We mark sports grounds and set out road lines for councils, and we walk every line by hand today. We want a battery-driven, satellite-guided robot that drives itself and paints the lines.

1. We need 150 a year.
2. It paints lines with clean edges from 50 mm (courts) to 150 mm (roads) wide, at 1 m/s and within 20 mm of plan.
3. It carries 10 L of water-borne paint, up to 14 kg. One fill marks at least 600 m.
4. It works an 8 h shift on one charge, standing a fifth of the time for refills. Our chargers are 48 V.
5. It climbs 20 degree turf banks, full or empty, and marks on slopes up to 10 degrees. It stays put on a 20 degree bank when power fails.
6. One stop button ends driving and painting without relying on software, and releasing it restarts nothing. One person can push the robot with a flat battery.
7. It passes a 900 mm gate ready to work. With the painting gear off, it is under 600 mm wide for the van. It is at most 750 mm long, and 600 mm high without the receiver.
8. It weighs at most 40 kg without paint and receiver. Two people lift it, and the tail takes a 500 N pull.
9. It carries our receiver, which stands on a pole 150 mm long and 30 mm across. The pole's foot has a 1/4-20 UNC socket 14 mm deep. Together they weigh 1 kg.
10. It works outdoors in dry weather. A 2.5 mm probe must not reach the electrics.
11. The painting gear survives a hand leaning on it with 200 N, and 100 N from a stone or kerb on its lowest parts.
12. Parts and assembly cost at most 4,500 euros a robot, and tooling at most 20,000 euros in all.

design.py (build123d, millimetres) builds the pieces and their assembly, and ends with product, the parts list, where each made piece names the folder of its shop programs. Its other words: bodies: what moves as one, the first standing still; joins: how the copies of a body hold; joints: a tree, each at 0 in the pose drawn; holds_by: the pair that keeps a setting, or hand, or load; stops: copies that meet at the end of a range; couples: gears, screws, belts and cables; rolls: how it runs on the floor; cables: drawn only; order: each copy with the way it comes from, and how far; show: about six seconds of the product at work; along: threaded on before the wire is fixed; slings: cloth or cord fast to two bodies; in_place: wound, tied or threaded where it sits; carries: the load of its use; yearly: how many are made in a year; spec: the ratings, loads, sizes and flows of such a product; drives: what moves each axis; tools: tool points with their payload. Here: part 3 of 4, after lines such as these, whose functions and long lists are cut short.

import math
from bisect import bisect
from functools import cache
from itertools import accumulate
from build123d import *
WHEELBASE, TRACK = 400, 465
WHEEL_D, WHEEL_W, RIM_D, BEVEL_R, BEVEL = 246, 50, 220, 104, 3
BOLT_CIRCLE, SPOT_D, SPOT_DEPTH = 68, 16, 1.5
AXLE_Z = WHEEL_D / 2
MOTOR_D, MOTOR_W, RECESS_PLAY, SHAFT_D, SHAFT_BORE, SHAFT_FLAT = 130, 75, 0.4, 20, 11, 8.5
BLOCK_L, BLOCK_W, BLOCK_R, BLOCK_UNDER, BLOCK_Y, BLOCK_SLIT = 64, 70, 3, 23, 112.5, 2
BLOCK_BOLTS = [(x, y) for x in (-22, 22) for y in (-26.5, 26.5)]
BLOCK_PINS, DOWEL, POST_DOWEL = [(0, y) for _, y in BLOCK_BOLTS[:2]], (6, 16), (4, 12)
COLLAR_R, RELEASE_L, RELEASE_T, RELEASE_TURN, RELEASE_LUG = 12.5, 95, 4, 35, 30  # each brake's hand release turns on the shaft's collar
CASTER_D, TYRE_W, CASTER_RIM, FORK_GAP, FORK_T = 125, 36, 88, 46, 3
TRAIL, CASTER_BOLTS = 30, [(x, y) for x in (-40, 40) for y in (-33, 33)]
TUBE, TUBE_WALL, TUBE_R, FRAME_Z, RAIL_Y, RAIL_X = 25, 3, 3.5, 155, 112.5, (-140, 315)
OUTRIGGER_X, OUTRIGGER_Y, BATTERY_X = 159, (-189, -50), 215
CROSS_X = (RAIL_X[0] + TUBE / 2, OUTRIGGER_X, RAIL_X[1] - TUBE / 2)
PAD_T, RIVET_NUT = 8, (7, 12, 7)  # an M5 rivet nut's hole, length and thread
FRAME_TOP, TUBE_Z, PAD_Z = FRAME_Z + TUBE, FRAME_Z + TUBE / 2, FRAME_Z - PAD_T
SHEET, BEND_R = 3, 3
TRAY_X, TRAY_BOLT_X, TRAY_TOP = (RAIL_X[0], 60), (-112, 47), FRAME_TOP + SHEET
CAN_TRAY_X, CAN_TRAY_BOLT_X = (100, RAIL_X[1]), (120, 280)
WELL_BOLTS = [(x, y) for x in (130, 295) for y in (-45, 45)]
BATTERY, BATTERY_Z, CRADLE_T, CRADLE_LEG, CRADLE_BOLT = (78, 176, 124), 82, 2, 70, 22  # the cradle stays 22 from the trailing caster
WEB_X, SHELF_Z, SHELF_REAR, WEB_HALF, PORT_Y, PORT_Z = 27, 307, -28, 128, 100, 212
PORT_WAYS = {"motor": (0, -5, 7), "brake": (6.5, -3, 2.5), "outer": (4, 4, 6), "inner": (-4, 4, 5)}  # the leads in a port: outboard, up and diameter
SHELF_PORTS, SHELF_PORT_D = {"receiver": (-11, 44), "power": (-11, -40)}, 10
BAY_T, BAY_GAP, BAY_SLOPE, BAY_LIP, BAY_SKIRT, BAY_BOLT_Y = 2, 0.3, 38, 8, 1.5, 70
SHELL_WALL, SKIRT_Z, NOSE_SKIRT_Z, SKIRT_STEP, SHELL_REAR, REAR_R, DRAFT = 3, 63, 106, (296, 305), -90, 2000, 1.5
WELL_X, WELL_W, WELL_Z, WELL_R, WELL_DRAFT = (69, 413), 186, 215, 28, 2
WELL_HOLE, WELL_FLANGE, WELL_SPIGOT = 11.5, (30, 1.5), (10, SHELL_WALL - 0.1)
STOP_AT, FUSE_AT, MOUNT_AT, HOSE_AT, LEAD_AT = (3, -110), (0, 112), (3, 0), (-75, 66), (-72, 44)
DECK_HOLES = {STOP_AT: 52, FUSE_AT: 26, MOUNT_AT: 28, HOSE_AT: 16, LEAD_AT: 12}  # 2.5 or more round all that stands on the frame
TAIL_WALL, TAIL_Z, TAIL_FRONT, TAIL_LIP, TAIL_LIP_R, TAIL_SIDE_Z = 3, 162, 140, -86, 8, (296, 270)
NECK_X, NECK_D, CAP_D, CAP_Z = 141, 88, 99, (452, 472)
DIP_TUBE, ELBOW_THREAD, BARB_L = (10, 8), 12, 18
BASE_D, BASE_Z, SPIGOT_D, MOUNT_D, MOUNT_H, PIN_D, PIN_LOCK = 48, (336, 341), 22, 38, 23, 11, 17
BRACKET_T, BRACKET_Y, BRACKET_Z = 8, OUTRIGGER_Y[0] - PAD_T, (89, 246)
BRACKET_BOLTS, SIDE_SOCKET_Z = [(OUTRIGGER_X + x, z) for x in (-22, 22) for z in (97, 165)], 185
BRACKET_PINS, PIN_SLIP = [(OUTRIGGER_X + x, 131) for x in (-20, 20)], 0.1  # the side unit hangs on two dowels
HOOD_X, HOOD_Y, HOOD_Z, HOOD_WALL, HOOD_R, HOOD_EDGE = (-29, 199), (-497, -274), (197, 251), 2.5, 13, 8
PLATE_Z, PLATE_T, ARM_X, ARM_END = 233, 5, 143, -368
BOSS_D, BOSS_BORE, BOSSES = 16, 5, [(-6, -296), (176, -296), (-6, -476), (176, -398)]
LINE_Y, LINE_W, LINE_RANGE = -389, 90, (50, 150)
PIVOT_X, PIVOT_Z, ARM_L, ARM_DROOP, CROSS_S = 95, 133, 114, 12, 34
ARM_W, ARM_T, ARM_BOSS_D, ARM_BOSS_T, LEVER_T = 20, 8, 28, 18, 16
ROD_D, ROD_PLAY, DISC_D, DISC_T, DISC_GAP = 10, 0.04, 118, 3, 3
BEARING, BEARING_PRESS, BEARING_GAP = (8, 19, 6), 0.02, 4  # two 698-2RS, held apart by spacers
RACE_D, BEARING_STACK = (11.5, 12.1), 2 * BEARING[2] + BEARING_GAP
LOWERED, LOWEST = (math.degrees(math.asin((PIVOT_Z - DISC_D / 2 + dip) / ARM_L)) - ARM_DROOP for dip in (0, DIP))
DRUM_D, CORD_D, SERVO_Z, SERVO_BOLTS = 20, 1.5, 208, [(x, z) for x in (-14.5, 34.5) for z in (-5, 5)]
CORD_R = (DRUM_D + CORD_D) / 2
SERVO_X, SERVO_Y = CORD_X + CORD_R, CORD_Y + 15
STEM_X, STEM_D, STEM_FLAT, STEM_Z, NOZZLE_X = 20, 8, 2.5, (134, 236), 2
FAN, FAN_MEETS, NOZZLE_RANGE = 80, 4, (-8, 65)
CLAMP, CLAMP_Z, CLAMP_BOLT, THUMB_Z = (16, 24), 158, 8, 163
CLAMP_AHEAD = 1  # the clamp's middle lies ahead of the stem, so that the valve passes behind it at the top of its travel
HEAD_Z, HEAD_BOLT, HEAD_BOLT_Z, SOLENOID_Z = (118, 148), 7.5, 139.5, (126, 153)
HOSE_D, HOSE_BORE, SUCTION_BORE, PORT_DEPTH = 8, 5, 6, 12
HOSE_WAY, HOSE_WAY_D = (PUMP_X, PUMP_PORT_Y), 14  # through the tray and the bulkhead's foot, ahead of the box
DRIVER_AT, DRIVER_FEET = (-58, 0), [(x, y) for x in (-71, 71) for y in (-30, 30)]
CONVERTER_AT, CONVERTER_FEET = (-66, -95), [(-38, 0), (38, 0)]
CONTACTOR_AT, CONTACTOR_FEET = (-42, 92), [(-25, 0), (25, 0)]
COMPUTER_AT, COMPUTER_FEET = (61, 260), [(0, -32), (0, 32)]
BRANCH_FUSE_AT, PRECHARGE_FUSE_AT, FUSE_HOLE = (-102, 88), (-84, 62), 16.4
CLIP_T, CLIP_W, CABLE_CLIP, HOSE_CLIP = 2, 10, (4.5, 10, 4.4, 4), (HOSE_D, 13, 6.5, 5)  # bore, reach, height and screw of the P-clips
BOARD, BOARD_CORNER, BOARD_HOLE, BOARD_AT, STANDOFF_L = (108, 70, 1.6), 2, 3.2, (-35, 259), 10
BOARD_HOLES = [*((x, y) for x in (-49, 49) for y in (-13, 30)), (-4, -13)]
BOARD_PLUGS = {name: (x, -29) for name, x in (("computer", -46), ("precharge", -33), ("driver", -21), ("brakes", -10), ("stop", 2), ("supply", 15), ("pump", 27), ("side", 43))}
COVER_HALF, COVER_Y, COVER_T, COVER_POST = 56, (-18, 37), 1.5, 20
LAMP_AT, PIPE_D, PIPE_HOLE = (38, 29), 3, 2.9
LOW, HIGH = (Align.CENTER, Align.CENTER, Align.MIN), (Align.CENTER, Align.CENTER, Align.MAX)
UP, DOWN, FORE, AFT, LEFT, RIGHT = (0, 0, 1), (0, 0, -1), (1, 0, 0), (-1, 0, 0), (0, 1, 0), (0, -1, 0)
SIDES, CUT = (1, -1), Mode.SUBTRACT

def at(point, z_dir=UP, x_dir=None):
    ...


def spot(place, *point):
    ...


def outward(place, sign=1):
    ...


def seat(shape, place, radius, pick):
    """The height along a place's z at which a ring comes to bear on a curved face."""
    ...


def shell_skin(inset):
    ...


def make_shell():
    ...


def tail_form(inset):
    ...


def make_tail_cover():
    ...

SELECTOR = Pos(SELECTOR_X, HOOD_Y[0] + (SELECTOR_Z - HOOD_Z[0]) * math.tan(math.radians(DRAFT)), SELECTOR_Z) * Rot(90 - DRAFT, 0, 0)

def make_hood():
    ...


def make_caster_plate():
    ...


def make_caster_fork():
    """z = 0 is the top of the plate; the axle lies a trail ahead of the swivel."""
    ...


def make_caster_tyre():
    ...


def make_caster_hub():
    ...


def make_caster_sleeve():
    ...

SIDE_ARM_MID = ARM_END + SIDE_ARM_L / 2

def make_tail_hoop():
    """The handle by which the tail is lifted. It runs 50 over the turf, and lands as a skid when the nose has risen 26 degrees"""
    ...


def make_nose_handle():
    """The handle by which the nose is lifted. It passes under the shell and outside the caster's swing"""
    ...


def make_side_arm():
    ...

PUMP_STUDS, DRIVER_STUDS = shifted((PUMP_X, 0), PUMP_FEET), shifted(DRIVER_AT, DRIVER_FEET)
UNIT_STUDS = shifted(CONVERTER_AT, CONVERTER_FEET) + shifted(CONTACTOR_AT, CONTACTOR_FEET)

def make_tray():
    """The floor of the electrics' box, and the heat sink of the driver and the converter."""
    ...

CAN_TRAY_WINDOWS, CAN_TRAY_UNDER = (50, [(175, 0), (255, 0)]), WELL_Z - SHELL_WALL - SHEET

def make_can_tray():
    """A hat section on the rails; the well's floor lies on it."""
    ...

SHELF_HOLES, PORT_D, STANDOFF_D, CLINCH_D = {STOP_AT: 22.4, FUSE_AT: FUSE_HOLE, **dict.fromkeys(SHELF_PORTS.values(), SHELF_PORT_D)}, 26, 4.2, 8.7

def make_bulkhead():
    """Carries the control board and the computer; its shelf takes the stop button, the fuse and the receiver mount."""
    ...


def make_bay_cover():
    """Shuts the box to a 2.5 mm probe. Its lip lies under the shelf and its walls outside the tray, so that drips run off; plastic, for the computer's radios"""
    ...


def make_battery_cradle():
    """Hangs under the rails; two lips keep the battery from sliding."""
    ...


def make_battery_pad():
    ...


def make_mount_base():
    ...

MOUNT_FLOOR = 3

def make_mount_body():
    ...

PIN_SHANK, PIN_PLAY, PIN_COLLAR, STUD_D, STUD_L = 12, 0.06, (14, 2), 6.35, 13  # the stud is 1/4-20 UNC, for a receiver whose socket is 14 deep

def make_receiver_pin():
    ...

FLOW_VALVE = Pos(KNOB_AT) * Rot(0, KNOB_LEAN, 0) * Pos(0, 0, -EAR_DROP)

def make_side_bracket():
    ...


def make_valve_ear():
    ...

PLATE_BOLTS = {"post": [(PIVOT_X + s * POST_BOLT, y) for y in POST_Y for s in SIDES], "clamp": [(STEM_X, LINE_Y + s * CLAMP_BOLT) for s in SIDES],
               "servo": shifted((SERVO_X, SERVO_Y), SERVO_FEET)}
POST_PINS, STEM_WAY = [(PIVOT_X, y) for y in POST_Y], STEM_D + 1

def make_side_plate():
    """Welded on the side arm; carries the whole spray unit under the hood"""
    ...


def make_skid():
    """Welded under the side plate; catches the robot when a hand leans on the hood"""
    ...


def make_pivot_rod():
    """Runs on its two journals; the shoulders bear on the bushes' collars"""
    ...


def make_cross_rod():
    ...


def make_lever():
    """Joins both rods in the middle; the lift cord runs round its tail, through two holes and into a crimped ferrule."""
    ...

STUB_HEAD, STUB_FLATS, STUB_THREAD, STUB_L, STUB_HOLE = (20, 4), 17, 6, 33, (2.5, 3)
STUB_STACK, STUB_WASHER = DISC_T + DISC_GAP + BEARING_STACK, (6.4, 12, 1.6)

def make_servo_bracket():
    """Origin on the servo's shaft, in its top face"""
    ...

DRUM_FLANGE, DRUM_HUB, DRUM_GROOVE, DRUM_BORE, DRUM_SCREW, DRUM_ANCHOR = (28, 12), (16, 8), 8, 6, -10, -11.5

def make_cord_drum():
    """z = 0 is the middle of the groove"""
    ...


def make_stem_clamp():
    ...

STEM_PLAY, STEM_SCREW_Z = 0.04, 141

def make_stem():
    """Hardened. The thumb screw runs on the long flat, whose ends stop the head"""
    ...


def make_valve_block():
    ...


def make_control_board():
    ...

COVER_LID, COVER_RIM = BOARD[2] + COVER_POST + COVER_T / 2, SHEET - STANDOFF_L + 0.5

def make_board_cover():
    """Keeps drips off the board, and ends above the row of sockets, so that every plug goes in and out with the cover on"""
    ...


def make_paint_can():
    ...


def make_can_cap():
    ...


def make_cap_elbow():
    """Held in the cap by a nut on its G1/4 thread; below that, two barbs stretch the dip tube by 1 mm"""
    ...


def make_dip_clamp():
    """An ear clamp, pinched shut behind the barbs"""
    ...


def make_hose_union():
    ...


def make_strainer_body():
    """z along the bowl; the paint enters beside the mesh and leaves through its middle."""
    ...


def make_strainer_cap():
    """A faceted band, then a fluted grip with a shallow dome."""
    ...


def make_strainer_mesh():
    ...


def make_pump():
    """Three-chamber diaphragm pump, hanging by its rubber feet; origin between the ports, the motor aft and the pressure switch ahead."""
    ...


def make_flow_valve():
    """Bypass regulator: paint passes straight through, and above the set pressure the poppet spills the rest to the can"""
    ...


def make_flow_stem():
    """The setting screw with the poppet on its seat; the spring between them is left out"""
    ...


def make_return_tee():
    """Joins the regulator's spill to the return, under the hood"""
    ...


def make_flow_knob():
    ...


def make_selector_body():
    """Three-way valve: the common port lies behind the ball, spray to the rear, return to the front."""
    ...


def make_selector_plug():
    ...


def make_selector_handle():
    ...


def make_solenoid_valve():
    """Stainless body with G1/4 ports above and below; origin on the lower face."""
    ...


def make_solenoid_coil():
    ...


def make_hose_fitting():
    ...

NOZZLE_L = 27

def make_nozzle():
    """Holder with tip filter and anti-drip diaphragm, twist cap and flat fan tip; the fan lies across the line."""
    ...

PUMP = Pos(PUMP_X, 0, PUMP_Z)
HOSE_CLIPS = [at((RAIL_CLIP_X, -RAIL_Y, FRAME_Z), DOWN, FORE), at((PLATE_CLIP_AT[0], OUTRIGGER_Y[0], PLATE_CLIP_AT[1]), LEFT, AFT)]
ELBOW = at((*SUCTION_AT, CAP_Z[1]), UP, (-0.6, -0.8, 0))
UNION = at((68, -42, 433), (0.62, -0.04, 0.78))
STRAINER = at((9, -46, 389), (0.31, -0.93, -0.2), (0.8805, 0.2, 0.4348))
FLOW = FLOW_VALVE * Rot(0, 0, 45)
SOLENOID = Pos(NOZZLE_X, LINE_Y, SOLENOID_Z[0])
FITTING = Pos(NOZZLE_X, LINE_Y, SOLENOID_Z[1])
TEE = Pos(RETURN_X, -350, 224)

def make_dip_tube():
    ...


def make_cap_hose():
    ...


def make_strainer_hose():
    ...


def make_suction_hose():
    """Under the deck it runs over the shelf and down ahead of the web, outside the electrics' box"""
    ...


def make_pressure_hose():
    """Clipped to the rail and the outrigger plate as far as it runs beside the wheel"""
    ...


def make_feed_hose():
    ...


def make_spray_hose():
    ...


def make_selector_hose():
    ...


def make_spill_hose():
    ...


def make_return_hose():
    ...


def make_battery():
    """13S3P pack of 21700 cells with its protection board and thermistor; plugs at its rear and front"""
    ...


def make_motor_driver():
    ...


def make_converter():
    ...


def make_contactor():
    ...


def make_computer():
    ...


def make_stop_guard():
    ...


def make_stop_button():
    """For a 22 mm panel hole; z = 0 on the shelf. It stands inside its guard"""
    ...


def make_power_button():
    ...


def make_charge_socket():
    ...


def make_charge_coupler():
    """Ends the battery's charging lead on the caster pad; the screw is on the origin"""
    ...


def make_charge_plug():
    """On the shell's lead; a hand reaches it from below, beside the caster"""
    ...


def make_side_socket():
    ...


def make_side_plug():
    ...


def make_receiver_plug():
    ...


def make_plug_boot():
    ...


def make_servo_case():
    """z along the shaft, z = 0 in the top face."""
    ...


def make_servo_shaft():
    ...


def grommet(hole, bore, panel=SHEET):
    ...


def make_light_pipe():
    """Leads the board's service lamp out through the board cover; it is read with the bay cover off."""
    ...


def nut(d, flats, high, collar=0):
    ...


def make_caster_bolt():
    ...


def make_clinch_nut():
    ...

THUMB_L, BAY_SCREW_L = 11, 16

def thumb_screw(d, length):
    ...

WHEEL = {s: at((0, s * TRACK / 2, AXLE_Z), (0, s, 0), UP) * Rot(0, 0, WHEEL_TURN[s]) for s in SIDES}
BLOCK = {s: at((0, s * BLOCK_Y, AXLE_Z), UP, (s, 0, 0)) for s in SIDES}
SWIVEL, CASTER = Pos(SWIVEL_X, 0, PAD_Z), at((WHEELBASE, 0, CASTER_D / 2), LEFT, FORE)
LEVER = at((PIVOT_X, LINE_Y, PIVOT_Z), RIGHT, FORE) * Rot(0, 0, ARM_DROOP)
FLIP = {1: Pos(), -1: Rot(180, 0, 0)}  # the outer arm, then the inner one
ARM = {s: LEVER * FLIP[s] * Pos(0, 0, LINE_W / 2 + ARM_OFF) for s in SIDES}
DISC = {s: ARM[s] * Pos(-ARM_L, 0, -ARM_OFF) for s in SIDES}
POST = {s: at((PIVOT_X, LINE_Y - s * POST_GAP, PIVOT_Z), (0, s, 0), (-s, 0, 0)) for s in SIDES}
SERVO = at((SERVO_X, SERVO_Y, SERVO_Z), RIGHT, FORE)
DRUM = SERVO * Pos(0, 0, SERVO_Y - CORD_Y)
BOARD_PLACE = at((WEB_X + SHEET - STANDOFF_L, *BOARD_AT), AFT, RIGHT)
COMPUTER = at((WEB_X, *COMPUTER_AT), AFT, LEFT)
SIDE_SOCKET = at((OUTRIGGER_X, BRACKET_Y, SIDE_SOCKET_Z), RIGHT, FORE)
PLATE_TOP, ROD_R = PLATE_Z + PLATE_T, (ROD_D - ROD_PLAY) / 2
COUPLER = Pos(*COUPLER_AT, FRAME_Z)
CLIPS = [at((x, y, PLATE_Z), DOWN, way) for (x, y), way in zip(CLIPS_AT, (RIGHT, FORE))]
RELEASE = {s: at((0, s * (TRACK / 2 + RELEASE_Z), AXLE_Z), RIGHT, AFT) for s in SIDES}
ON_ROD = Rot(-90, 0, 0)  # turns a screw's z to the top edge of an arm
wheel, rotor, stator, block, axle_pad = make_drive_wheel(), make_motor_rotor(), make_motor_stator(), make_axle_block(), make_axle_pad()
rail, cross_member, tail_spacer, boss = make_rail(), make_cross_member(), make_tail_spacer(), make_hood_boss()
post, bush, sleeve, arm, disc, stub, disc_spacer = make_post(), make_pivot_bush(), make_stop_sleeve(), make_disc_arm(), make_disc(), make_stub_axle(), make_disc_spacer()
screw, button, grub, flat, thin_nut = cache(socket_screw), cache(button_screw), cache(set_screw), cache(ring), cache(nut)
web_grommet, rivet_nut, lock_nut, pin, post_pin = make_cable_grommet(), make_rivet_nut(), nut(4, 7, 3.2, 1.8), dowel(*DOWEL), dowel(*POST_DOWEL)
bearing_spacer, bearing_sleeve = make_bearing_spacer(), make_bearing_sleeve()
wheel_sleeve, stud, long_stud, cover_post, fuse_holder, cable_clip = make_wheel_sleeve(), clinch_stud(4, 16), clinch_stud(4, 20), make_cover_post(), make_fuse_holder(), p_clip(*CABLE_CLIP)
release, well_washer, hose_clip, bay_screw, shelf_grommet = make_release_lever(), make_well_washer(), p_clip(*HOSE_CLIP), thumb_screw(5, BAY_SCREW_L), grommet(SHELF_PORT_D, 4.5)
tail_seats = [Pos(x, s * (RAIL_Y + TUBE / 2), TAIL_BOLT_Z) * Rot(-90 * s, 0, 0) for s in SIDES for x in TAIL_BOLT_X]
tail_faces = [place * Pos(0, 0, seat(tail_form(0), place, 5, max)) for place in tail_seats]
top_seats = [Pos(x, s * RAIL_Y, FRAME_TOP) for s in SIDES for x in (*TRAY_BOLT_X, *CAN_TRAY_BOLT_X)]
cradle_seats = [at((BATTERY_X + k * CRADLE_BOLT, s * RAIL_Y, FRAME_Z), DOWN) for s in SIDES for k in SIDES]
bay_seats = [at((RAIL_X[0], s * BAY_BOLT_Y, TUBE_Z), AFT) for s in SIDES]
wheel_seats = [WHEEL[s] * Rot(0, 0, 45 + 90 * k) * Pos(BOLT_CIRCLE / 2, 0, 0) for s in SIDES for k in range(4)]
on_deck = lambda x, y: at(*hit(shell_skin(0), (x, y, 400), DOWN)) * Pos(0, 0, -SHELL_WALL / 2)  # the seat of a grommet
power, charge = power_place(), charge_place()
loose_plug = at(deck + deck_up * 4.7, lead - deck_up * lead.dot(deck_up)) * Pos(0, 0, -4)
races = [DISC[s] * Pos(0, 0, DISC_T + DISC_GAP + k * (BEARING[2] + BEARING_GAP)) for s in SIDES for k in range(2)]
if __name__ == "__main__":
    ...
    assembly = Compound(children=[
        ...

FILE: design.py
        Pos(CROSS_X[0], 0, 0) * make_tail_hoop(),  # Tail hoop-1
        make_nose_handle(),  # Nose handle-1
        *[Pos(x, s * BLOCK_Y + y, FRAME_Z - DOWEL[1]) * pin for s in SIDES for x, y in BLOCK_PINS],  # Axle dowel
        *[at((x, OUTRIGGER_Y[0], z), RIGHT) * pin for x, z in BRACKET_PINS],  # Bracket dowel
        *[place * rivet_nut for place in top_seats],  # Tray nut
        *[place * rivet_nut for place in cradle_seats],  # Cradle nut
        *[place * rivet_nut for place in tail_seats],  # Tail nut
        *[place * rivet_nut for place in bay_seats],  # Bay nut
        HOSE_CLIPS[0] * rivet_nut,  # Hose nut-1

        *[BLOCK[s] * block for s in SIDES],  # Axle block
        *[BLOCK[s] * at((x, y, -BLOCK_UNDER), DOWN) * screw(8, 55) for s in SIDES for x, y in BLOCK_BOLTS],  # Axle screw
        *[BLOCK[s] * at((0, 0, -SHAFT_FLAT - 12), DOWN) * grub(8, 12) for s in SIDES],  # Axle set screw
        *[at((0, s * TRACK / 2, AXLE_Z), (0, s, 0), DOWN) * stator for s in SIDES],  # Motor stator
        *[WHEEL[s] * rotor for s in SIDES],  # Motor rotor
        *[RELEASE[s] * release for s in SIDES],  # Release lever
        *[WHEEL[s] * wheel for s in SIDES],  # Drive wheel
        *[place * wheel_sleeve for place in wheel_seats],  # Wheel sleeve
        *[place * Pos(0, 0, WHEEL_W / 2 - SPOT_DEPTH) * button(8, 35) for place in wheel_seats],  # Wheel screw

        SWIVEL * make_caster_plate(),  # Caster plate-1
        SWIVEL * make_caster_fork(),  # Caster fork-1
        *[SWIVEL * at((x, y, -4), DOWN) * screw(8, 12) for x, y in CASTER_BOLTS],  # Caster screw
        CASTER * make_caster_tyre(),  # Caster tyre-1
        CASTER * make_caster_hub(),  # Caster hub-1
        CASTER * make_caster_sleeve(),  # Caster sleeve-1
        CASTER * Pos(0, 0, FORK_GAP / 2 + FORK_T) * make_caster_bolt(),  # Caster bolt-1
        CASTER * at((0, 0, -FORK_GAP / 2 - FORK_T), DOWN) * nut(10, 16, 8.4, 3),  # Caster nut-1

        Pos(0, 0, FRAME_TOP) * make_tray(),  # Tray-1
        make_bulkhead(),  # Bulkhead-1
        make_bay_cover(),  # Bay cover-1
        *[place * Pos(0, 0, BAY_T) * bay_screw for place in bay_seats],  # Bay screw
        make_can_tray(),  # Can tray-1
        *[Pos(x, y, WELL_Z - SHELL_WALL) * rivet_nut for x, y in WELL_BOLTS],  # Well nut
        Pos(BATTERY_X, 0, 0) * make_battery_cradle(),  # Battery cradle-1
        *[Pos(x, s * RAIL_Y, TRAY_TOP + k * SHEET) * button(5, 16) for k, x in enumerate(TRAY_BOLT_X) for s in SIDES],  # Tray screw
        *[Pos(x, s * RAIL_Y, TRAY_TOP) * button(5, 16) for x in CAN_TRAY_BOLT_X for s in SIDES],  # Can tray screw
        *[place * Pos(0, 0, CRADLE_T) * button(5, 16) for place in cradle_seats],  # Cradle screw
        Pos(BATTERY_X, 0, BATTERY_Z) * make_battery(),  # Battery-1
        Pos(BATTERY_X, 0, CAN_TRAY_UNDER) * make_battery_pad(),  # Battery pad-1

        PUMP * make_pump(),  # Pump-1
        *[at((x, y, TRAY_TOP), DOWN) * long_stud for x, y in PUMP_STUDS],  # Pump stud
        *[at((x, y, FRAME_TOP - 9.5), DOWN) * flat(4.3, 9, 0.8) for x, y in PUMP_STUDS],  # Pump washer
        *[at((x, y, FRAME_TOP - 10.3), DOWN) * lock_nut for x, y in PUMP_STUDS],  # Pump nut
        *[Pos(x, y, FRAME_TOP) * stud for x, y in DRIVER_STUDS + UNIT_STUDS],  # Tray stud
        Pos(*DRIVER_AT, TRAY_TOP) * make_motor_driver(),  # Motor driver-1
        *[Pos(x, y, TRAY_TOP + 5.5) * lock_nut for x, y in DRIVER_STUDS],  # Driver nut
        Pos(*CONVERTER_AT, TRAY_TOP) * make_converter(),  # Converter-1
        Pos(*CONTACTOR_AT, TRAY_TOP) * make_contactor(),  # Contactor-1
        *[Pos(x, y, TRAY_TOP + 5) * lock_nut for x, y in UNIT_STUDS],  # Unit nut
        COMPUTER * make_computer(),  # Computer-1
        *[COMPUTER * Pos(x, y, -SHEET) * stud for x, y in COMPUTER_FEET],  # Computer stud
        *[COMPUTER * Pos(x, y, 5) * lock_nut for x, y in COMPUTER_FEET],  # Computer nut
        BOARD_PLACE * make_control_board(),  # Control board-1
        *[BOARD_PLACE * Pos(x, y, -STANDOFF_L) * flat(3, STANDOFF_D, STANDOFF_L) for x, y in BOARD_HOLES],  # Standoff
        *[BOARD_PLACE * Pos(x, y, BOARD[2]) * cover_post for x, y in BOARD_HOLES],  # Cover post
        BOARD_PLACE * make_board_cover(),  # Board cover-1
        *[BOARD_PLACE * Pos(x, y, COVER_LID + COVER_T / 2) * button(3, 6) for x, y in BOARD_HOLES],  # Cover screw
        BOARD_PLACE * Pos(*LAMP_AT, COVER_LID + COVER_T / 2) * make_light_pipe(),  # Light pipe-1
        *[place * cable_clip for place in CLIPS],  # Cable clip
        *[place * Pos(0, 0, CLIP_T) * screw(4, 8) for place in (COUPLER, *CLIPS)],  # Clip screw
        *[place * hose_clip for place in HOSE_CLIPS],  # Hose clip
        HOSE_CLIPS[0] * Pos(0, 0, CLIP_T) * button(5, 16),  # Rail clip screw-1
        HOSE_CLIPS[1] * Pos(0, 0, CLIP_T) * button(5, 8),  # Plate clip screw-1
        COUPLER * make_charge_coupler(),  # Charge coupler-1
        COUPLER * make_charge_plug(),  # Charge plug-1
        *[at((WEB_X + SHEET / 2, s * PORT_Y, PORT_Z), (s, 0, 0), UP) * web_grommet for s in SIDES],  # Cable grommet
        *[Pos(x, y, SHELF_Z - SHEET / 2) * shelf_grommet for x, y in SHELF_PORTS.values()],  # Shelf grommet
        Pos(*HOSE_WAY, TRAY_TOP) * grommet(HOSE_WAY_D, 9, 2 * SHEET),  # Hose grommet-1
        at((*MOUNT_AT, SHELF_Z - SHEET), DOWN) * make_clinch_nut(),  # Clinch nut-1
        Pos(*STOP_AT, SHELF_Z) * make_stop_guard(),  # Stop guard-1
        Pos(*STOP_AT, SHELF_Z) * make_stop_button(),  # Stop button-1
        at((*STOP_AT, SHELF_Z - SHEET), DOWN) * nut(22, 27, 6),  # Stop nut-1
        Pos(*FUSE_AT, SHELF_Z) * fuse_holder,  # Fuse holder-1
        at((*FUSE_AT, SHELF_Z - SHEET), DOWN) * thin_nut(16, 19, 4),  # Panel nut-1
        SIDE_SOCKET * make_side_socket(),  # Side socket-1
        SIDE_SOCKET * at((0, 0, -PAD_T), DOWN) * thin_nut(16, 19, 4),  # Panel nut-2
        SIDE_SOCKET * make_side_plug(),  # Side plug-1

        make_tail_cover(),  # Tail cover-1
        *[place * tail_spacer for place in tail_seats],  # Tail spacer
        *[place * flat(5.3, 10, 1) for place in tail_faces],  # Tail washer
        *[place * Pos(0, 0, 1) * button(5, 25) for place in tail_faces],  # Tail screw
        power * Pos(0, 0, seat(tail_form(0), power, 7, max)) * make_power_button(),  # Power button-1
        power * at((0, 0, seat(tail_form(TAIL_WALL), power, 7, min)), DOWN) * thin_nut(12, 14, 3),  # Button nut-1
        make_shell(),  # Shell-1
        *[Pos(x, y, WELL_Z) * well_washer for x, y in WELL_BOLTS],  # Well washer
        *[Pos(x, y, WELL_Z + WELL_FLANGE[1]) * button(5, 16) for x, y in WELL_BOLTS],  # Well screw
        charge * make_charge_socket(),  # Charge socket-1
        charge * at((0, 0, seat(shell_skin(SHELL_WALL), charge, 9.5, min)), DOWN) * thin_nut(16, 19, 4),  # Panel nut-3
        at((*BRANCH_FUSE_AT, FRAME_TOP), DOWN) * fuse_holder,  # Branch fuse holder-1
        Pos(*BRANCH_FUSE_AT, TRAY_TOP) * thin_nut(16, 19, 4),  # Panel nut-4
        at((*PRECHARGE_FUSE_AT, FRAME_TOP), DOWN) * fuse_holder,  # Precharge fuse holder-1
        Pos(*PRECHARGE_FUSE_AT, TRAY_TOP) * thin_nut(16, 19, 4),  # Panel nut-5
        on_deck(*HOSE_AT) * grommet(DECK_HOLES[HOSE_AT], 10, SHELL_WALL),  # Deck grommet-1
        on_deck(*LEAD_AT) * grommet(DECK_HOLES[LEAD_AT], 5, SHELL_WALL),  # Lead grommet-1
        Pos(*MOUNT_AT, SHELF_Z) * make_mount_base(),  # Mount base-1
        Pos(*MOUNT_AT, BASE_Z[1]) * make_mount_body(),  # Mount body-1
        Pos(*MOUNT_AT, BASE_Z[1] + MOUNT_FLOOR) * screw(6, 45),  # Mount screw-1
        Pos(*MOUNT_AT, BASE_Z[1] + MOUNT_H) * make_receiver_pin(),  # Receiver pin-1
        at((MOUNT_AT[0] - (PIN_D - PIN_PLAY) / 2 - 20, MOUNT_AT[1], BASE_Z[1] + PIN_LOCK), AFT) * screw(4, 20),  # Pin screw-1
        loose_plug * make_receiver_plug(),  # Receiver plug-1
        loose_plug * make_plug_boot(),  # Plug boot-1

        at((0, BRACKET_Y, 0), RIGHT, FORE) * make_side_bracket(),  # Side bracket-1
        at((ARM_X, SIDE_ARM_MID, PLATE_Z - TUBE / 2), UP, LEFT) * make_side_arm(),  # Side arm-1
        FLOW_VALVE * Pos(0, 0, -SHEET) * make_valve_ear(),  # Valve ear-1
        *[at((x, BRACKET_Y - BRACKET_T, z), RIGHT) * screw(6, 16) for x, z in BRACKET_BOLTS],  # Bracket screw
        Pos(0, 0, PLATE_Z) * make_side_plate(),  # Side plate-1
        make_skid(),  # Skid-1
        make_hood(),  # Hood-1
        *[Pos(x, y, PLATE_TOP) * boss for x, y in BOSSES],  # Hood boss
        *[at((x, y, PLATE_TOP), DOWN) * flat(4, 5, 8, HIGH) for x, y in BOSSES],  # Hood insert
        *[at((x, y, PLATE_Z), DOWN) * button(4, 12) for x, y in BOSSES],  # Hood screw

        *[POST[s] * post for s in SIDES],  # Post
        *[Pos(x, y, PLATE_TOP) * screw(4, 16) for x, y in PLATE_BOLTS["post"]],  # Post screw
        *[Pos(x, y, PLATE_TOP - POST_DOWEL[1]) * post_pin for x, y in POST_PINS[::-1]],  # Post dowel
        *[POST[s] * bush for s in SIDES],  # Pivot bush
        LEVER * make_lever(),  # Lever-1
        LEVER * make_pivot_rod(),  # Pivot rod-1
        LEVER * Pos(-CROSS_S, 0, 0) * make_cross_rod(),  # Cross rod-1
        LEVER * ON_ROD * Pos(0, 0, ROD_R + 5) * grub(4, 5),  # Lever set screw-1
        LEVER * Pos(-CROSS_S, 0, 0) * ON_ROD * Pos(0, 0, ROD_R + 10) * screw(4, 10),  # Lever screw-1
        LEVER * Pos(-CROSS_S, 0, 0) * ON_ROD * Pos(0, 0, ARM_W / 2) * thin_nut(4, 7, 2.2),  # Lever nut-1
        *[LEVER * FLIP[s] * Pos(0, 0, LEVER_T / 2) * sleeve for s in SIDES],  # Stop sleeve
        *[ARM[s] * arm for s in SIDES],  # Disc arm
        *[ARM[s] * FLIP[s] * Pos(-CROSS_S, 0, 0) * ON_ROD * Pos(0, 0, ROD_R + 5) * grub(4, 5) for s in SIDES],  # Width screw
        *[place * flat(RACE_D[1], *BEARING[1:]) for place in races],  # Bearing outer ring
        *[place * flat(BEARING[0], RACE_D[0], BEARING[2]) for place in races],  # Bearing inner ring
        *[place * Pos(0, 0, BEARING[2]) * bearing_spacer for place in races[::2]],  # Bearing spacer
        *[place * Pos(0, 0, BEARING[2]) * bearing_sleeve for place in races[::2]],  # Bearing sleeve
        *[DISC[s] * disc for s in SIDES],  # Disc
        *[DISC[s] * stub for s in SIDES],  # Stub axle
        *[DISC[s] * Pos(0, 0, DISC_T) * disc_spacer for s in SIDES],  # Disc spacer
        *[DISC[s] * Pos(0, 0, STUB_STACK) * flat(*STUB_WASHER) for s in SIDES],  # Disc washer
        *[DISC[s] * Pos(0, 0, STUB_STACK + STUB_WASHER[2]) * thin_nut(STUB_THREAD, 10, 5.2, 1.8) for s in SIDES],  # Disc nut

        Pos(SERVO_X, SERVO_Y, SERVO_Z) * make_servo_bracket(),  # Servo bracket-1
        *[Pos(x, y, PLATE_Z - SHEET) * stud for x, y in PLATE_BOLTS["servo"]],  # Servo bracket stud
        *[Pos(x, y, PLATE_TOP) * lock_nut for x, y in PLATE_BOLTS["servo"]],  # Servo bracket nut
        SERVO * make_servo_case(),  # Servo case-1
        SERVO * make_servo_shaft(),  # Servo shaft-1
        *[SERVO * Pos(x, y, -10) * screw(3, 6) for x, y in SERVO_BOLTS],  # Servo screw
        DRUM * make_cord_drum(),  # Cord drum-1
        DRUM * at((0, -7.5, DRUM_SCREW), RIGHT) * grub(3, 5),  # Drum screw-1

        Pos(STEM_X + CLAMP_AHEAD, LINE_Y, CLAMP_Z) * make_stem_clamp(),  # Stem clamp-1
        *[Pos(x, y, PLATE_TOP) * screw(4, 12) for x, y in PLATE_BOLTS["clamp"]],  # Clamp screw
        at((STEM_X + STEM_FLAT + THUMB_L, LINE_Y, THUMB_Z), FORE) * thumb_screw(4, THUMB_L),  # Thumb screw-1
        Pos(STEM_X, LINE_Y, STEM_Z[0]) * make_stem(),  # Stem-1
        Pos(STEM_X, LINE_Y, HEAD_Z[0]) * make_valve_block(),  # Valve block-1
        at((STEM_X + STEM_FLAT + 5, LINE_Y, STEM_SCREW_Z), FORE) * grub(4, 5),  # Stem screw-1
        *[at((STEM_X + CLAMP[0] / 2, LINE_Y + s * HEAD_BOLT, HEAD_BOLT_Z), FORE) * screw(4, 25) for s in SIDES],  # Valve screw
        SOLENOID * make_solenoid_valve(),  # Solenoid valve-1
        SOLENOID * make_solenoid_coil(),  # Solenoid coil-1
        SOLENOID * make_nozzle(),  # Nozzle-1
        FITTING * make_hose_fitting(),  # Hose fitting-1

        SELECTOR * make_selector_body(),  # Selector body-1
        SELECTOR * make_selector_plug(),  # Selector plug-1
        SELECTOR * nut(14, 17, 3.5),  # Selector nut-1
        SELECTOR * make_selector_handle(),  # Selector handle-1
        FLOW * make_flow_valve(),  # Flow valve-1
        FLOW * make_flow_stem(),  # Flow stem-1
        FLOW * thin_nut(12, 14, 3),  # Flow nut-1
        FLOW * make_flow_knob(),  # Flow knob-1

        make_paint_can(),  # Paint can-1
        Pos(NECK_X, 0, CAP_Z[0]) * make_can_cap(),  # Can cap-1
        ELBOW * make_cap_elbow(),  # Cap elbow-1
        ELBOW * at((0, 0, -3), DOWN) * nut(13, 18, 5),  # Elbow nut-1
        ELBOW * Pos(0, 0, -ELBOW_THREAD) * make_dip_tube(),  # Dip tube-1
        ELBOW * Pos(0, 0, -ELBOW_THREAD - 5) * make_dip_clamp(),  # Dip clamp-1
        UNION * make_hose_union(),  # Hose union-1
        STRAINER * make_strainer_body(),  # Strainer body-1
        STRAINER * make_strainer_mesh(),  # Strainer mesh-1
        STRAINER * make_strainer_cap(),  # Strainer cap-1
        make_cap_hose(),  # Cap hose-1
        make_strainer_hose(),  # Strainer hose-1
        make_suction_hose(),  # Suction hose-1
        make_pressure_hose(),  # Pressure hose-1
        make_feed_hose(),  # Feed hose-1
        make_spray_hose(),  # Spray hose-1
        TEE * make_return_tee(),  # Return tee-1
        make_selector_hose(),  # Selector hose-1
        make_spill_hose(),  # Spill hose-1
        make_return_hose(),  # Return hose-1
    ])


# ---------------------------------------------------------------- the product

def made(name, material, finish, **more):
    return {name: {"folder": name.lower().replace(" ", "_"), "material": material, "finish": finish, **more}}


def bought(name, what, finish=None, material=None, grams=None, threads=None, **more):
    words = {"bought": what, "finish": finish, "material": material, "grams": grams, "threads": threads, **more}
    return {name: {k: v for k, v in words.items() if v is not None}}


def thread(male, d, pitch, start, end, x=0, y=0):
    return {"male": male, "d": d, "pitch": pitch, "from": [x, y, start], "to": [x, y, end]}


def some(name, *numbers):
    return [f"{name}-{k}" for k in numbers]


def every(name, count):
    return some(name, *range(1, count + 1))


def put(copies, way, travel):
    return {"put": [copies] if isinstance(copies, str) else copies, "from": list(way), "travel": travel}


def group(name, first, *steps):
    return {"group": name, "steps": [{"put": [first] if isinstance(first, str) else first}, *steps]}


def cable(d, finish, *points):
    """Each point lies on the chassis, unless a body is named with it."""
    bodies = [p[0] if isinstance(p[0], str) else "chassis" for p in points]
    stops = [Vector(p[1] if isinstance(p[0], str) else p) for p in points]
    legs = [(b - a).normalized() for a, b in zip(stops, stops[1:])]
    ways = [legs[0], *((a + b).normalized() for a, b in zip(legs, legs[1:])), legs[-1]]
    return {"d": d, "finish": finish, "through": [[body, [round(v, 2) for v in p], [round(v, 3) for v in way]] for body, p, way in zip(bodies, stops, ways)]}


def plug(name, height=10, along=0):
    x, y = BOARD_PLUGS[name]
    return tuple(spot(BOARD_PLACE, x + along, y, height))


def lead_out(name, along=0):
    """From a plug straight away from the board."""
    return [plug(name, height, along) for height in (10, COVER_LID, COVER_LID + 7)]


def clipped(place):
    _, reach, height, _ = CABLE_CLIP
    return [tuple(spot(place, reach, y, height)) for y in (-8, -4, 4, 8)]


def into_box(name, s):
    """Straight through one hole of the web's left (1) or right (-1) grommet."""
    outboard, up, _ = PORT_WAYS[name]
    return [(WEB_X + SHEET / 2 + x, s * (PORT_Y + outboard), PORT_Z + up) for x in (10, 4, -4, -10)]


def sided(s, *points):
    return [(x, s * y, z) for x, y, z in points]


def through_shelf(name):
    return [(*SHELF_PORTS[name], SHELF_Z - SHEET / 2 + z) for z in (-7, -3, 3, 6)]


def paid_out(drop):
    """The turn of the drum that lets the arms down by so many degrees."""
    free = [(Vector(PIVOT_X - SERVO_X, PIVOT_Z - SERVO_Z) - Vector(CROSS_S, 0).rotate(Axis.Z, ARM_DROOP + a)).length for a in (0, drop)]
    return (math.degrees(free[1] - free[0]) + drop * (ARM_W + CORD_D) / 2) / CORD_R


def nozzle_drop(width):
    """The setting of the head for a line of this width."""
    return SOLENOID_Z[0] - NOZZLE_L - FAN_MEETS - width / 2 / math.tan(math.radians(FAN / 2))


def disc_steps(k, s):
    """Builds one arm with its bearings and its disc."""
    out, rings = outward(ARM[s]), (2 * k - 1, 2 * k)
    back = tuple(-v for v in out)
    first, second = (put([f"Bearing outer ring-{n}", f"Bearing inner ring-{n}"], out, 25) for n in rings)
    return group(f"arm {k}", f"Disc arm-{k}", first, put([f"Bearing sleeve-{k}", f"Bearing spacer-{k}"], out, 20), second,
                 put(f"Disc spacer-{k}", back, 15), put(f"Disc-{k}", back, 15), put(f"Stub axle-{k}", back, 40), put(f"Disc washer-{k}", out, 15), put(f"Disc nut-{k}", out, 15))


STEEL, ALUMINIUM, STAINLESS, ACETAL = "mild steel S235", "aluminium 6061-T6", "stainless steel 304", "acetal (POM)"
WHITE, PALE, BLACK, MILKY, IVORY = "#dfe2e2 paint", "#cfd0d0 paint", "black paint", "#eceee9 plastic", "#e2e0d4 plastic"
HUB_MOTOR = ("hub servo motor 48 V 400 W, planetary 5:1, 15 N m rated, 35 N m peak, spring-applied brake 12 V 6 W holding 16 N m with a detented hand release and its switch, "
             "Hall sensors and 4096-count encoder, sealed")
LIFT_SERVO = "waterproof geared servo 12 V 10 W, 1 N m rated, 3.4 N m stall, 6 mm D shaft"

SELECTOR_VALVE, REGULATOR = "three-way ball valve, panel mount, 8 mm push-in ports, 10 bar", "bypass pressure regulator 1 to 4 bar, 2 L/min, panel mount, three 8 mm push-in ports"
SPRAY_VALVE, STRAINER_UNIT = "2/2 solenoid valve 12 V 5 W, G1/4, 8 bar", "in-line strainer 50 mesh, 8 mm push-in ports"
CASTER_FORK, CASTER_WHEEL, LEAD_PLUG = f"swivel castor fork 125, trail {TRAIL}, double ball race, plate 104 x 90", "castor wheel 125 x 36 with ball bearings and axle sleeve", "push-pull plug, 7 pin, with boot"
HOSES = {SUCTION_BORE: {"Cap hose": 2, "Strainer hose": 1, "Suction hose": 13},
         HOSE_BORE: {"Pressure hose": 17, "Feed hose": 9, "Spray hose": 9, "Selector hose": 4, "Spill hose": 4, "Return hose": 19}}
# screws without a lock nut are bought with a nylon locking patch, except those that are settings
SCREWS = {"Axle screw": "ISO4762 M8x55", "Axle set screw": "ISO4026 M8x12", "Wheel screw": "ISO7380 M8x35", "Caster screw": "ISO4762 M8x12", "Caster bolt": "ISO4017 M10x65",
          "Caster nut": "ISO7040 M10", "Pump washer": "ISO7089 M4", "Standoff": f"STANDOFF M3x{STANDOFF_L}", "Cover screw": "ISO7380 M3x6", "Clip screw": "ISO4762 M4x8",
          "Tail washer": "ISO7089 M5", "Tail screw": "ISO7380 M5x25", "Plate clip screw": "ISO7380 M5x8", "Mount screw": "ISO4762 M6x45", "Pin screw": "ISO4762 M4x20",
          "Bracket screw": "ISO4762 M6x16", "Hood screw": "ISO7380 M4x12", "Post screw": "ISO4762 M4x16", "Lever screw": "ISO4762 M4x10", "Lever nut": "ISO4035 M4",
          "Disc nut": "ISO7040 M6", "Disc washer": "ISO7089 M6", "Servo screw": "ISO4762 M3x6", "Drum screw": "ISO4026 M3x5", "Clamp screw": "ISO4762 M4x12", "Valve screw": "ISO4762 M4x25",
          **dict.fromkeys(("Tray screw", "Can tray screw", "Cradle screw", "Well screw", "Rail clip screw"), "ISO7380 M5x16"),
          **dict.fromkeys(("Axle dowel", "Bracket dowel"), "ISO2338 {}x{}".format(*DOWEL)), "Post dowel": "ISO2338 {}x{}".format(*POST_DOWEL),
          **dict.fromkeys(("Lever set screw", "Width screw", "Stem screw"), "ISO4026 M4x5"),
          **dict.fromkeys(("Pump nut", "Driver nut", "Unit nut", "Computer nut", "Servo bracket nut"), "ISO10511 M4"),
          **dict.fromkeys(("Tray stud", "Computer stud", "Servo bracket stud"), "STUD M4x16"), "Pump stud": "STUD M4x20"}
RIVET_NUTS = {"Tray nut": (8, "Rail-1", "Rail-2"), "Cradle nut": (4, "Rail-1", "Rail-2"), "Tail nut": (4, "Rail-1", "Rail-2"), "Well nut": (4, "Can tray-1"),
              "Bay nut": (2, "Cross member-1"), "Hose nut": (1, "Rail-2")}
G14 = (13, 1.337)  # G1/4
LIFT_RATIO, ARM_UP = LOWERED / paid_out(LOWERED), outward(LEVER * ON_ROD)
PAINT_KG = 14  # 10 L of the heaviest paint
RUN, RUN_W = 600, 60
FACE, VALVE_H = STEM_X - CLAMP[0] / 2 - NOZZLE_X, SOLENOID_Z[1] - SOLENOID_Z[0]
# the screws on the blocks' solid side, then those across their slits
FIXING_SCREWS, CLAMPING_SCREWS = some("Axle screw", 1, 2, 5, 6), some("Axle screw", 3, 4, 7, 8)

product = {
    "name": "GNSS line marking robot",
    "yearly": 150,
    "pieces": {
        **{k: v for name in ("Rail", "Cross member", "Axle pad", "Caster pad", "Outrigger", "Outrigger plate", "Tail hoop", "Nose handle", "Bulkhead", "Can tray", "Battery cradle",
                             "Side bracket", "Side arm", "Skid", "Valve ear", "Servo bracket") for k, v in made(name, STEEL, BLACK).items()},
        **{k: v for name in ("Shell", "Tail cover", "Hood") for k, v in made(name, "ABS", WHITE).items()},
        **{k: v for name in ("Post", "Lever", "Disc arm", "Stem clamp", "Valve block") for k, v in made(name, ALUMINIUM, PALE).items()},
        **{k: v for name in ("Axle block", "Tail spacer", "Mount base", "Cord drum") for k, v in made(name, ALUMINIUM, "aluminium").items()},
        **{k: v for name in ("Wheel sleeve", "Pivot rod", "Cross rod", "Stub axle", "Disc spacer", "Bearing spacer", "Bearing sleeve", "Receiver pin", "Well washer")
           for k, v in made(name, "stainless steel 303", "stainless steel").items()},
        **{k: v for name in ("Pivot bush", "Stop sleeve") for k, v in made(name, ACETAL, "white plastic").items()},
        **made("Side plate", "structural steel S355", BLACK), **made("Mount body", ALUMINIUM, "#18181a aluminium"),
        **made("Tray", "aluminium 5052-H32", "aluminium"), **made("Bay cover", "ABS V0", "black plastic"),
        **made("Stem", "stainless steel 420", "stainless steel"), **made("Board cover", STAINLESS, "stainless steel"), **made("Disc", STAINLESS, PALE),
        **made("Drive wheel", "PA6", "#e6e2d6 plastic"), **made("Hood boss", "ABS", "white plastic"), **made("Control board", "FR4", "green"),
        **{k: v for name, what in SCREWS.items() for k, v in bought(name, what, "stainless steel", STAINLESS).items()},
        **{k: v for bore, hoses in HOSES.items() for name, grams in hoses.items()
           for k, v in bought(name, f"PU hose {HOSE_D} x {bore}, cut to length", MILKY, "TPU", grams, tube=HOSE_D).items()},
        **bought("Dip tube", "PU hose {} x {}, cut to length".format(*DIP_TUBE), MILKY, "TPU", 8, tube=DIP_TUBE[0]),
        **bought("Dip clamp", "stepless ear clamp 8.8 to 10.5 mm", "stainless steel", "stainless steel 316", 1),
        **{k: v for name in RIVET_NUTS for k, v in bought(name, "blind rivet nut M5, thin head", "stainless steel", STAINLESS, 1.8, [thread(False, 5, 0.8, RIVET_NUT[2] - RIVET_NUT[1], -RIVET_NUT[1])]).items()},
        **bought("Cover post", f"hexagon spacer M3 x {COVER_POST}, male and female", "nickel", "brass C360", 4, [thread(True, 3, 0.5, 0, -8), thread(False, 3, 0.5, COVER_POST, COVER_POST - 7)]),
        **bought("Light pipe", "panel light pipe 3 x 20, with crush ribs", "clear", "PC", 0.2),
        **bought("Cable clip", "P-clip for a cable of 4 to 5 mm", "black plastic", "PA6", 0.6), **bought("Hose clip", "P-clip for a hose of 8 mm", "black plastic", "PA6", 1),
        **bought("Bay screw", f"knurled nylon screw M5 x {BAY_SCREW_L}", "black plastic", "PA6", 1.5, [thread(True, 5, 0.8, 0, -BAY_SCREW_L)]),
        **bought("Hood insert", "INSERT M4x8"), **bought("Clinch nut", "CLINCH M6"), **bought("Bearing outer ring", "BEARING 698"), **bought("Bearing inner ring", "BEARING 698"),
        **bought("Motor stator", HUB_MOTOR, "steel", "steel C45", 2400), **bought("Release lever", HUB_MOTOR, BLACK, STEEL, 70),
        **bought("Motor rotor", HUB_MOTOR, BLACK, "aluminium A380", 1750,
                 [thread(False, 8, 1.25, 0, -15, a * BOLT_CIRCLE / 2 / math.sqrt(2), b * BOLT_CIRCLE / 2 / math.sqrt(2)) for a in SIDES for b in SIDES]),
        **bought("Caster plate", CASTER_FORK, BLACK, STEEL, 420), **bought("Caster fork", CASTER_FORK, BLACK, STEEL, 390),
        **bought("Caster tyre", CASTER_WHEEL, "black rubber", "rubber NR", 240), **bought("Caster hub", CASTER_WHEEL, "#4a4d4c plastic", "PP", 190),
        **bought("Caster sleeve", CASTER_WHEEL, "stainless steel", STAINLESS, 27),
        **bought("Battery", "sealed lithium battery 48 V 15 Ah, 30 A, with protection board, thermistor and fused charging port", "#1f3f8f plastic", "PC-ABS V0", 3400),
        **bought("Battery pad", "self-adhesive EPDM foam strip", "black foam", "foam", 3),
        **bought("Pump", "diaphragm pump 12 V, 1.2 L/min, 17 W at 3 bar and 24 W at 5, with pressure switch and 8 mm push-in elbows", "black plastic", "PP", 600),
        **bought("Motor driver", "two-channel servo driver 48 V, 15 A a channel, 30 A peak, CAN, 12 V enable input", "#2a2c30 aluminium", ALUMINIUM, 450),
        **bought("Converter", "DC converter 48 V to 12 V 15 A, common negative, with remote on input, sealed", "aluminium", ALUMINIUM, 260),
        **bought("Contactor", "DC contactor 60 V 50 A, coil 12 V 3.6 W, with terminal covers", "black plastic", "PBT-GF30 V0", 130),
        **bought("Computer", "navigation computer 12 V 7 W with inertial unit, mobile and tablet radio, CAN", "#5c6068 aluminium", ALUMINIUM, 190),
        **bought("Cable grommet", "split cable entry grommet for a 26 mm hole and four leads", "black rubber", "rubber EPDM", 4),
        **bought("Shelf grommet", "split strain-relief grommet for a 10 mm hole and a lead of 3.5 to 4.5 mm", "black rubber", "rubber EPDM", 1),
        **bought("Hose grommet", "rubber grommet for a 14 mm hole, wall 6", "black rubber", "rubber EPDM", 1),
        **bought("Deck grommet", "rubber grommet for a 16 mm hole, walls 3 to 5", "#c4c6c6 rubber", "rubber EPDM", 1),
        **bought("Lead grommet", "split rubber grommet for a 12 mm hole, walls 3 to 5", "#c4c6c6 rubber", "rubber EPDM", 1),
        **bought("Stop guard", "guard for a 22 mm emergency stop", "#e8b400 plastic", "PC", 22),
        **bought("Stop button", "emergency stop switch 22 mm, twist release, normally closed, 24 V 3 A", "#c0201a plastic", "PC V0", 45, [thread(True, 22, 1, 0, -14)]),
        **bought("Stop nut", "panel nut M22x1", "black plastic", "PA6-GF30", 3, [thread(False, 22, 1, 0, 6)]),
        **bought("Fuse holder", "sealed panel fuse holder with fuse 30 A 58 V", "black plastic", "PBT-GF30 V0", 25, [thread(True, 16, 1, 0, -14)]),
        **bought("Branch fuse holder", "sealed panel fuse holder with fuse 6.3 A 58 V, slow", "black plastic", "PBT-GF30 V0", 25, [thread(True, 16, 1, 0, -14)]),
        **bought("Precharge fuse holder", "sealed panel fuse holder with fuse 1 A 58 V, slow", "black plastic", "PBT-GF30 V0", 25, [thread(True, 16, 1, 0, -14)]),
        **bought("Panel nut", "panel nut M16x1", "nickel", "brass C360", 4, [thread(False, 16, 1, 0, 4)]),
        **bought("Side socket", "panel socket M12, 5 pin, 4 A", "nickel", "brass C360", 22, [thread(True, 16, 1, 0, -14), thread(True, 12, 1, 3, 12)]),
        **bought("Side plug", "cable plug M12, 5 pin, 4 A", "black plastic", "PA6", 18, [thread(False, 12, 1, 4, 12)]),
        **bought("Power button", "latching push switch 12 mm, 60 V 3 A, with plug-in lead", "stainless steel", STAINLESS, 12, [thread(True, 12, 1, 0, -13)]),
        **bought("Button nut", "panel nut M12x1", "nickel", "brass C360", 1.4, [thread(False, 12, 1, 0, 3)]),
        **bought("Flow nut", "panel nut M12x1", "nickel", "brass C360", 1.4, [thread(False, 12, 1, 0, 3)]),
        **bought("Charge socket", "charging socket 16 mm, 60 V 5 A, with dust cap", "black plastic", "PA6-GF30 V0", 18, [thread(True, 16, 1, 0, -11)]),
        **bought("Charge coupler", "keyed socket, 2 pin, 60 V 15 A, with screw tab", "yellow plastic", "PA6-GF30 V0", 6),
        **bought("Charge plug", "keyed plug, 2 pin, 60 V 15 A", "yellow plastic", "PA6-GF30 V0", 5),
        **bought("Receiver plug", LEAD_PLUG, "chrome", "brass C360", 11), **bought("Plug boot", LEAD_PLUG, "black rubber", "TPU", 2),
        **bought("Servo case", LIFT_SERVO, "black plastic", "PA6-GF30", 62), **bought("Servo shaft", LIFT_SERVO, "stainless steel", STAINLESS, 8),
        **bought("Thumb screw", "thumb screw M4 x 11, black knob on a stainless stud", "black plastic", STAINLESS, 4, [thread(True, 4, 0.7, 0, -THUMB_L)]),
        **bought("Solenoid valve", SPRAY_VALVE, "stainless steel", "stainless steel 316", 85,
                 [thread(False, *G14, 0, 9), thread(False, *G14, VALVE_H, VALVE_H - 9),
                  *({"male": False, "d": 4, "pitch": 0.7, "from": [FACE, s * HEAD_BOLT, HEAD_BOLT_Z - SOLENOID_Z[0]], "to": [FACE - 11, s * HEAD_BOLT, HEAD_BOLT_Z - SOLENOID_Z[0]]} for s in SIDES)]),
        **bought("Solenoid coil", SPRAY_VALVE, "#77787c plastic", "PBT-GF30", 70),
        **bought("Nozzle", f"flat fan nozzle {FAN} degrees, 0.8 L/min at 3 bar, with G1/4 holder, filter and anti-drip diaphragm", "white plastic", ACETAL, 18, [thread(True, *G14, 7, 0)]),
        **bought("Hose fitting", "push-in fitting G1/4 for 8 mm hose", "stainless steel", "stainless steel 316", 20, [thread(True, *G14, 0, -7)]),
        **bought("Selector body", SELECTOR_VALVE, "stainless steel", "stainless steel 316", 190, [thread(True, 14, 1, -HOOD_WALL, 7)]),
        **bought("Selector plug", SELECTOR_VALVE, "stainless steel", "stainless steel 316", 16),
        **bought("Selector nut", "panel nut M14x1", "stainless steel", STAINLESS, 3, [thread(False, 14, 1, 0, 3.5)]),
        **bought("Selector handle", "pointer handle for a 6 mm stem with a flat", "black plastic", "PA6-GF30", 7),
        **bought("Flow valve", REGULATOR, "stainless steel", "stainless steel 316", 115, [thread(True, 12, 1, -SHEET, 7)]),
        **bought("Flow stem", REGULATOR, "stainless steel", "stainless steel 316", 7),
        **bought("Return tee", "push-in Y connector for 8 mm hose", IVORY, ACETAL, 12),
        **bought("Flow knob", "knurled knob 20 mm for a 5 mm stem with a flat", "chrome", ALUMINIUM, 10),
        **bought("Paint can", "jerrycan 10 L with a wide neck", "#e4e8e3 plastic", "HDPE", 620, [thread(True, NECK_D, 4, CAP_Z[0], CAP_Z[1] - 3, NECK_X)]),
        **bought("Can cap", "screw cap for the jerrycan, with two hose ports and a vent", "#3d56ad plastic", "PP", 42, [thread(False, NECK_D, 4, 0, 17)]),
        **bought("Elbow nut", "back nut G1/4", IVORY, ACETAL, 1, [thread(False, *G14, 0, 5)]),
        **bought("Cap elbow", "bulkhead elbow G1/4, push-in for 8 mm hose, with a hose tail of 8", IVORY, ACETAL, 8, [thread(True, *G14, 0, -ELBOW_THREAD)]),
        **bought("Hose union", "compression union for 8 mm hose, plated", "chrome", "brass CW617N", 24),
        **bought("Strainer body", STRAINER_UNIT, IVORY, "PP", 28), **bought("Strainer cap", STRAINER_UNIT, IVORY, "PP", 10),
        **bought("Strainer mesh", STRAINER_UNIT, "stainless steel", STAINLESS, 3),
    },
    "bodies": {
        "chassis": ["Rail-1"],
        "left wheel": ["Motor rotor-1", "Drive wheel-1", *some("Wheel screw", 1, 2, 3, 4), *some("Wheel sleeve", 1, 2, 3, 4)],
        "right wheel": ["Motor rotor-2", "Drive wheel-2", *some("Wheel screw", 5, 6, 7, 8), *some("Wheel sleeve", 5, 6, 7, 8)],
        "left release": ["Release lever-1"],
        "right release": ["Release lever-2"],
        "caster fork": ["Caster fork-1", "Caster sleeve-1", "Caster bolt-1", "Caster nut-1"],
        "caster wheel": ["Caster hub-1", "Caster tyre-1"],
        "lever": ["Lever-1", "Pivot rod-1", "Cross rod-1", "Lever set screw-1", "Lever screw-1", "Lever nut-1", *every("Stop sleeve", 2)],
        **{f"{side} arm": [f"Disc arm-{k}", f"Width screw-{k}", f"Bearing sleeve-{k}", *some("Bearing outer ring", 2 * k - 1, 2 * k)] for k, side in ((1, "outer"), (2, "inner"))},
        **{f"{side} disc": [f"Disc-{k}", f"Stub axle-{k}", f"Disc spacer-{k}", f"Bearing spacer-{k}", f"Disc washer-{k}", f"Disc nut-{k}",
                            *some("Bearing inner ring", 2 * k - 1, 2 * k)] for k, side in ((1, "outer"), (2, "inner"))},
        "winch": ["Servo shaft-1", "Cord drum-1", "Drum screw-1"],
        "spray head": ["Stem-1", "Valve block-1", "Stem screw-1", *every("Valve screw", 2), "Solenoid valve-1", "Solenoid coil-1", "Nozzle-1", "Hose fitting-1"],
        "selector": ["Selector plug-1", "Selector handle-1"],
        "regulator": ["Flow stem-1", "Flow knob-1"],
    },
    "joins": [
        # MIG fillet welds; the powder coat follows them, and comes before the rivet nuts
        *([a, b, "weld"] for a in every("Rail", 2) for b in every("Cross member", 3)),
        *([f"Axle pad-{k}", f"Rail-{k}", "weld"] for k in (1, 2)),
        ["Caster pad-1", "Cross member-3", "weld"], ["Outrigger-1", "Rail-2", "weld"], ["Outrigger-1", "Cross member-2", "weld"], ["Outrigger plate-1", "Outrigger-1", "weld"],
        ["Tail hoop-1", "Cross member-1", "weld"], ["Side arm-1", "Side bracket-1", "weld"], ["Valve ear-1", "Side bracket-1", "weld"], ["Side plate-1", "Side arm-1", "weld"],
        *(["Nose handle-1", copy, "weld"] for copy in every("Rail", 2)), ["Skid-1", "Side plate-1", "weld"],
        *([f"Axle dowel-{n}", f"Axle pad-{(n + 1) // 2}", "press"] for n in range(1, 5)), *([copy, "Outrigger plate-1", "press"] for copy in every("Bracket dowel", 2)),
        *([f"Post dowel-{k}", f"Post-{k}", "press"] for k in (1, 2)), ["Charge plug-1", "Charge coupler-1", "press"],
        *([f"Motor stator-{k}", f"Axle block-{k}", "clamp"] for k in (1, 2)),
        *([copy, "Bulkhead-1", "press"] for copy in every("Standoff", 5) + every("Computer stud", 2) + ["Clinch nut-1"]),
        *([copy, "Tray-1", "press"] for copy in every("Tray stud", 8) + every("Pump stud", 4)), *([copy, "Servo bracket-1", "press"] for copy in every("Servo bracket stud", 2)),
        *([f"{name}-{k + 1}", hosts[k * len(hosts) // count], "crimp"] for name, (count, *hosts) in RIVET_NUTS.items() for k in range(count)),
        ["Light pipe-1", "Board cover-1", "press"],
        # grommets are held by their lips
        *([copy, "Bulkhead-1", "press"] for copy in every("Cable grommet", 2) + every("Shelf grommet", 2)),
        ["Hose grommet-1", "Tray-1", "press"], ["Deck grommet-1", "Shell-1", "press"], ["Lead grommet-1", "Shell-1", "press"],
        ["Battery pad-1", "Can tray-1", "glue"], *([copy, "Hood-1", "glue"] for copy in every("Hood boss", 4)),
        *([f"Hood insert-{k}", f"Hood boss-{k}", "press"] for k in range(1, 5)),  # knurled, and set hot
        *([f"Pivot bush-{k}", f"Post-{k}", "press"] for k in (1, 2)), *([copy, "Pivot rod-1", "press"] for copy in every("Stop sleeve", 2)),
        *([f"Bearing outer ring-{n}", f"Disc arm-{(n + 1) // 2}", "press"] for n in range(1, 5)),
        ["Selector handle-1", "Selector plug-1", "press"], ["Flow knob-1", "Flow stem-1", "press"],
        ["Paint can-1", "Shell-1", "rests"], ["Receiver plug-1", "Shell-1", "rests"],
        ["Dip clamp-1", "Dip tube-1", "crimp"],
        # hoses are gripped by push-in collets, the elbow's barbs, the union's nuts or the cap's tight hole
        *([f"{a}-1", f"{b}-1", "press"] for a, ends in (("Dip tube", ["Cap elbow"]), ("Cap hose", ["Cap elbow", "Hose union"]), ("Strainer hose", ["Hose union", "Strainer body"]),
                                                        ("Suction hose", ["Strainer body", "Pump"]), ("Pressure hose", ["Pump", "Flow valve"]), ("Feed hose", ["Flow valve", "Selector body"]),
                                                        ("Spray hose", ["Selector body", "Hose fitting"]), ("Selector hose", ["Selector body", "Return tee"]),
                                                        ("Spill hose", ["Flow valve", "Return tee"]), ("Return hose", ["Return tee", "Can cap"])) for b in ends),
    ],
    "joints": [
        *({"name": f"{side} drive", "type": "hinge", "on": "chassis", "moves": f"{side} wheel", "at": [0, s * TRACK / 2, AXLE_Z], "axis": LEFT} for s, side in ((1, "left"), (-1, "right"))),
        # with both levers down the robot is pushed by hand, without power
        *({"name": f"{side} brake release", "type": "hinge", "on": "chassis", "moves": f"{side} release", "at": RELEASE[s].position, "axis": RIGHT, "range": [0, RELEASE_TURN],
           "holds_by": [f"Release lever-{k}", f"Motor stator-{k}"]} for k, s, side in ((1, 1, "left"), (2, -1, "right"))),
        {"name": "caster swivel", "type": "hinge", "on": "chassis", "moves": "caster fork", "at": SWIVEL.position, "axis": UP},
        {"name": "caster roll", "type": "hinge", "on": "caster fork", "moves": "caster wheel", "at": CASTER.position, "axis": LEFT},
        {"name": "disc lift", "type": "hinge", "on": "chassis", "moves": "winch", "at": DRUM.position, "axis": RIGHT, "range": [0, LOWEST / LIFT_RATIO]},
        {"name": "disc arms", "type": "hinge", "on": "chassis", "moves": "lever", "at": LEVER.position, "axis": RIGHT, "range": [0, LOWEST]},
        *({"name": f"{side} width", "type": "slide", "on": "lever", "moves": f"{side} arm", "at": ARM[s].position, "axis": [0, -s, 0],
           "range": [(w - LINE_W) / 2 for w in LINE_RANGE], "holds_by": [f"Width screw-{k}", "Cross rod-1"]} for k, s, side in ((1, 1, "outer"), (2, -1, "inner"))),
        *({"name": f"{side} disc roll", "type": "hinge", "on": f"{side} arm", "moves": f"{side} disc", "at": spot(ARM[s], -ARM_L, 0, 0), "axis": LEFT} for s, side in ((1, "outer"), (-1, "inner"))),
        {"name": "nozzle height", "type": "slide", "on": "chassis", "moves": "spray head", "at": [STEM_X, LINE_Y, THUMB_Z], "axis": DOWN, "range": NOZZLE_RANGE,
         "holds_by": ["Thumb screw-1", "Stem-1"]},
        {"name": "select", "type": "hinge", "on": "chassis", "moves": "selector", "at": SELECTOR.position, "axis": outward(SELECTOR), "range": [0, 180],
         "holds_by": ["Selector plug-1", "Selector body-1"]},
        # some six turns from 1 to 4 bar, with the stops and the spring inside the valve
        {"name": "flow", "type": "hinge", "on": "chassis", "moves": "regulator", "at": FLOW.position, "axis": outward(FLOW), "holds_by": ["Flow stem-1", "Flow valve-1"]},
    ],
    "stops": [
        *({"joint": f"{side} width", "at": (w - LINE_W) / 2, "between": [f"Disc arm-{k}", f"{stop}-{k}"]}
          for k, side in ((1, "outer"), (2, "inner")) for w, stop in zip(LINE_RANGE, ("Stop sleeve", "Pivot bush"))),
        *({"joint": "nozzle height", "at": end, "between": ["Stem-1", "Thumb screw-1"]} for end in NOZZLE_RANGE),
        *({"joint": "select", "at": end, "between": ["Selector plug-1", "Selector body-1"]} for end in (0, 180)),
        *({"joint": f"{side} brake release", "at": end, "between": [f"Release lever-{k}", f"Motor stator-{k}"]} for k, side in ((1, "left"), (2, "right")) for end in (0, RELEASE_TURN)),
    ],
    # the cord only lifts: the arms sink by their weight, and ride over bumps while it is slack; the ratio is its mean
    "couples": [{"follows": "disc arms", "drive": "disc lift", "ratio": LIFT_RATIO, "cable": True}],
    "slings": [["Spray hose-1", "chassis", "spray head"]],  # a hose that bends as the head is set
    "rolls": {"along": FORE, "wheels": [["left drive", "Drive wheel-1"], ["right drive", "Drive wheel-2"], ["caster roll", "Caster tyre-1"]]},
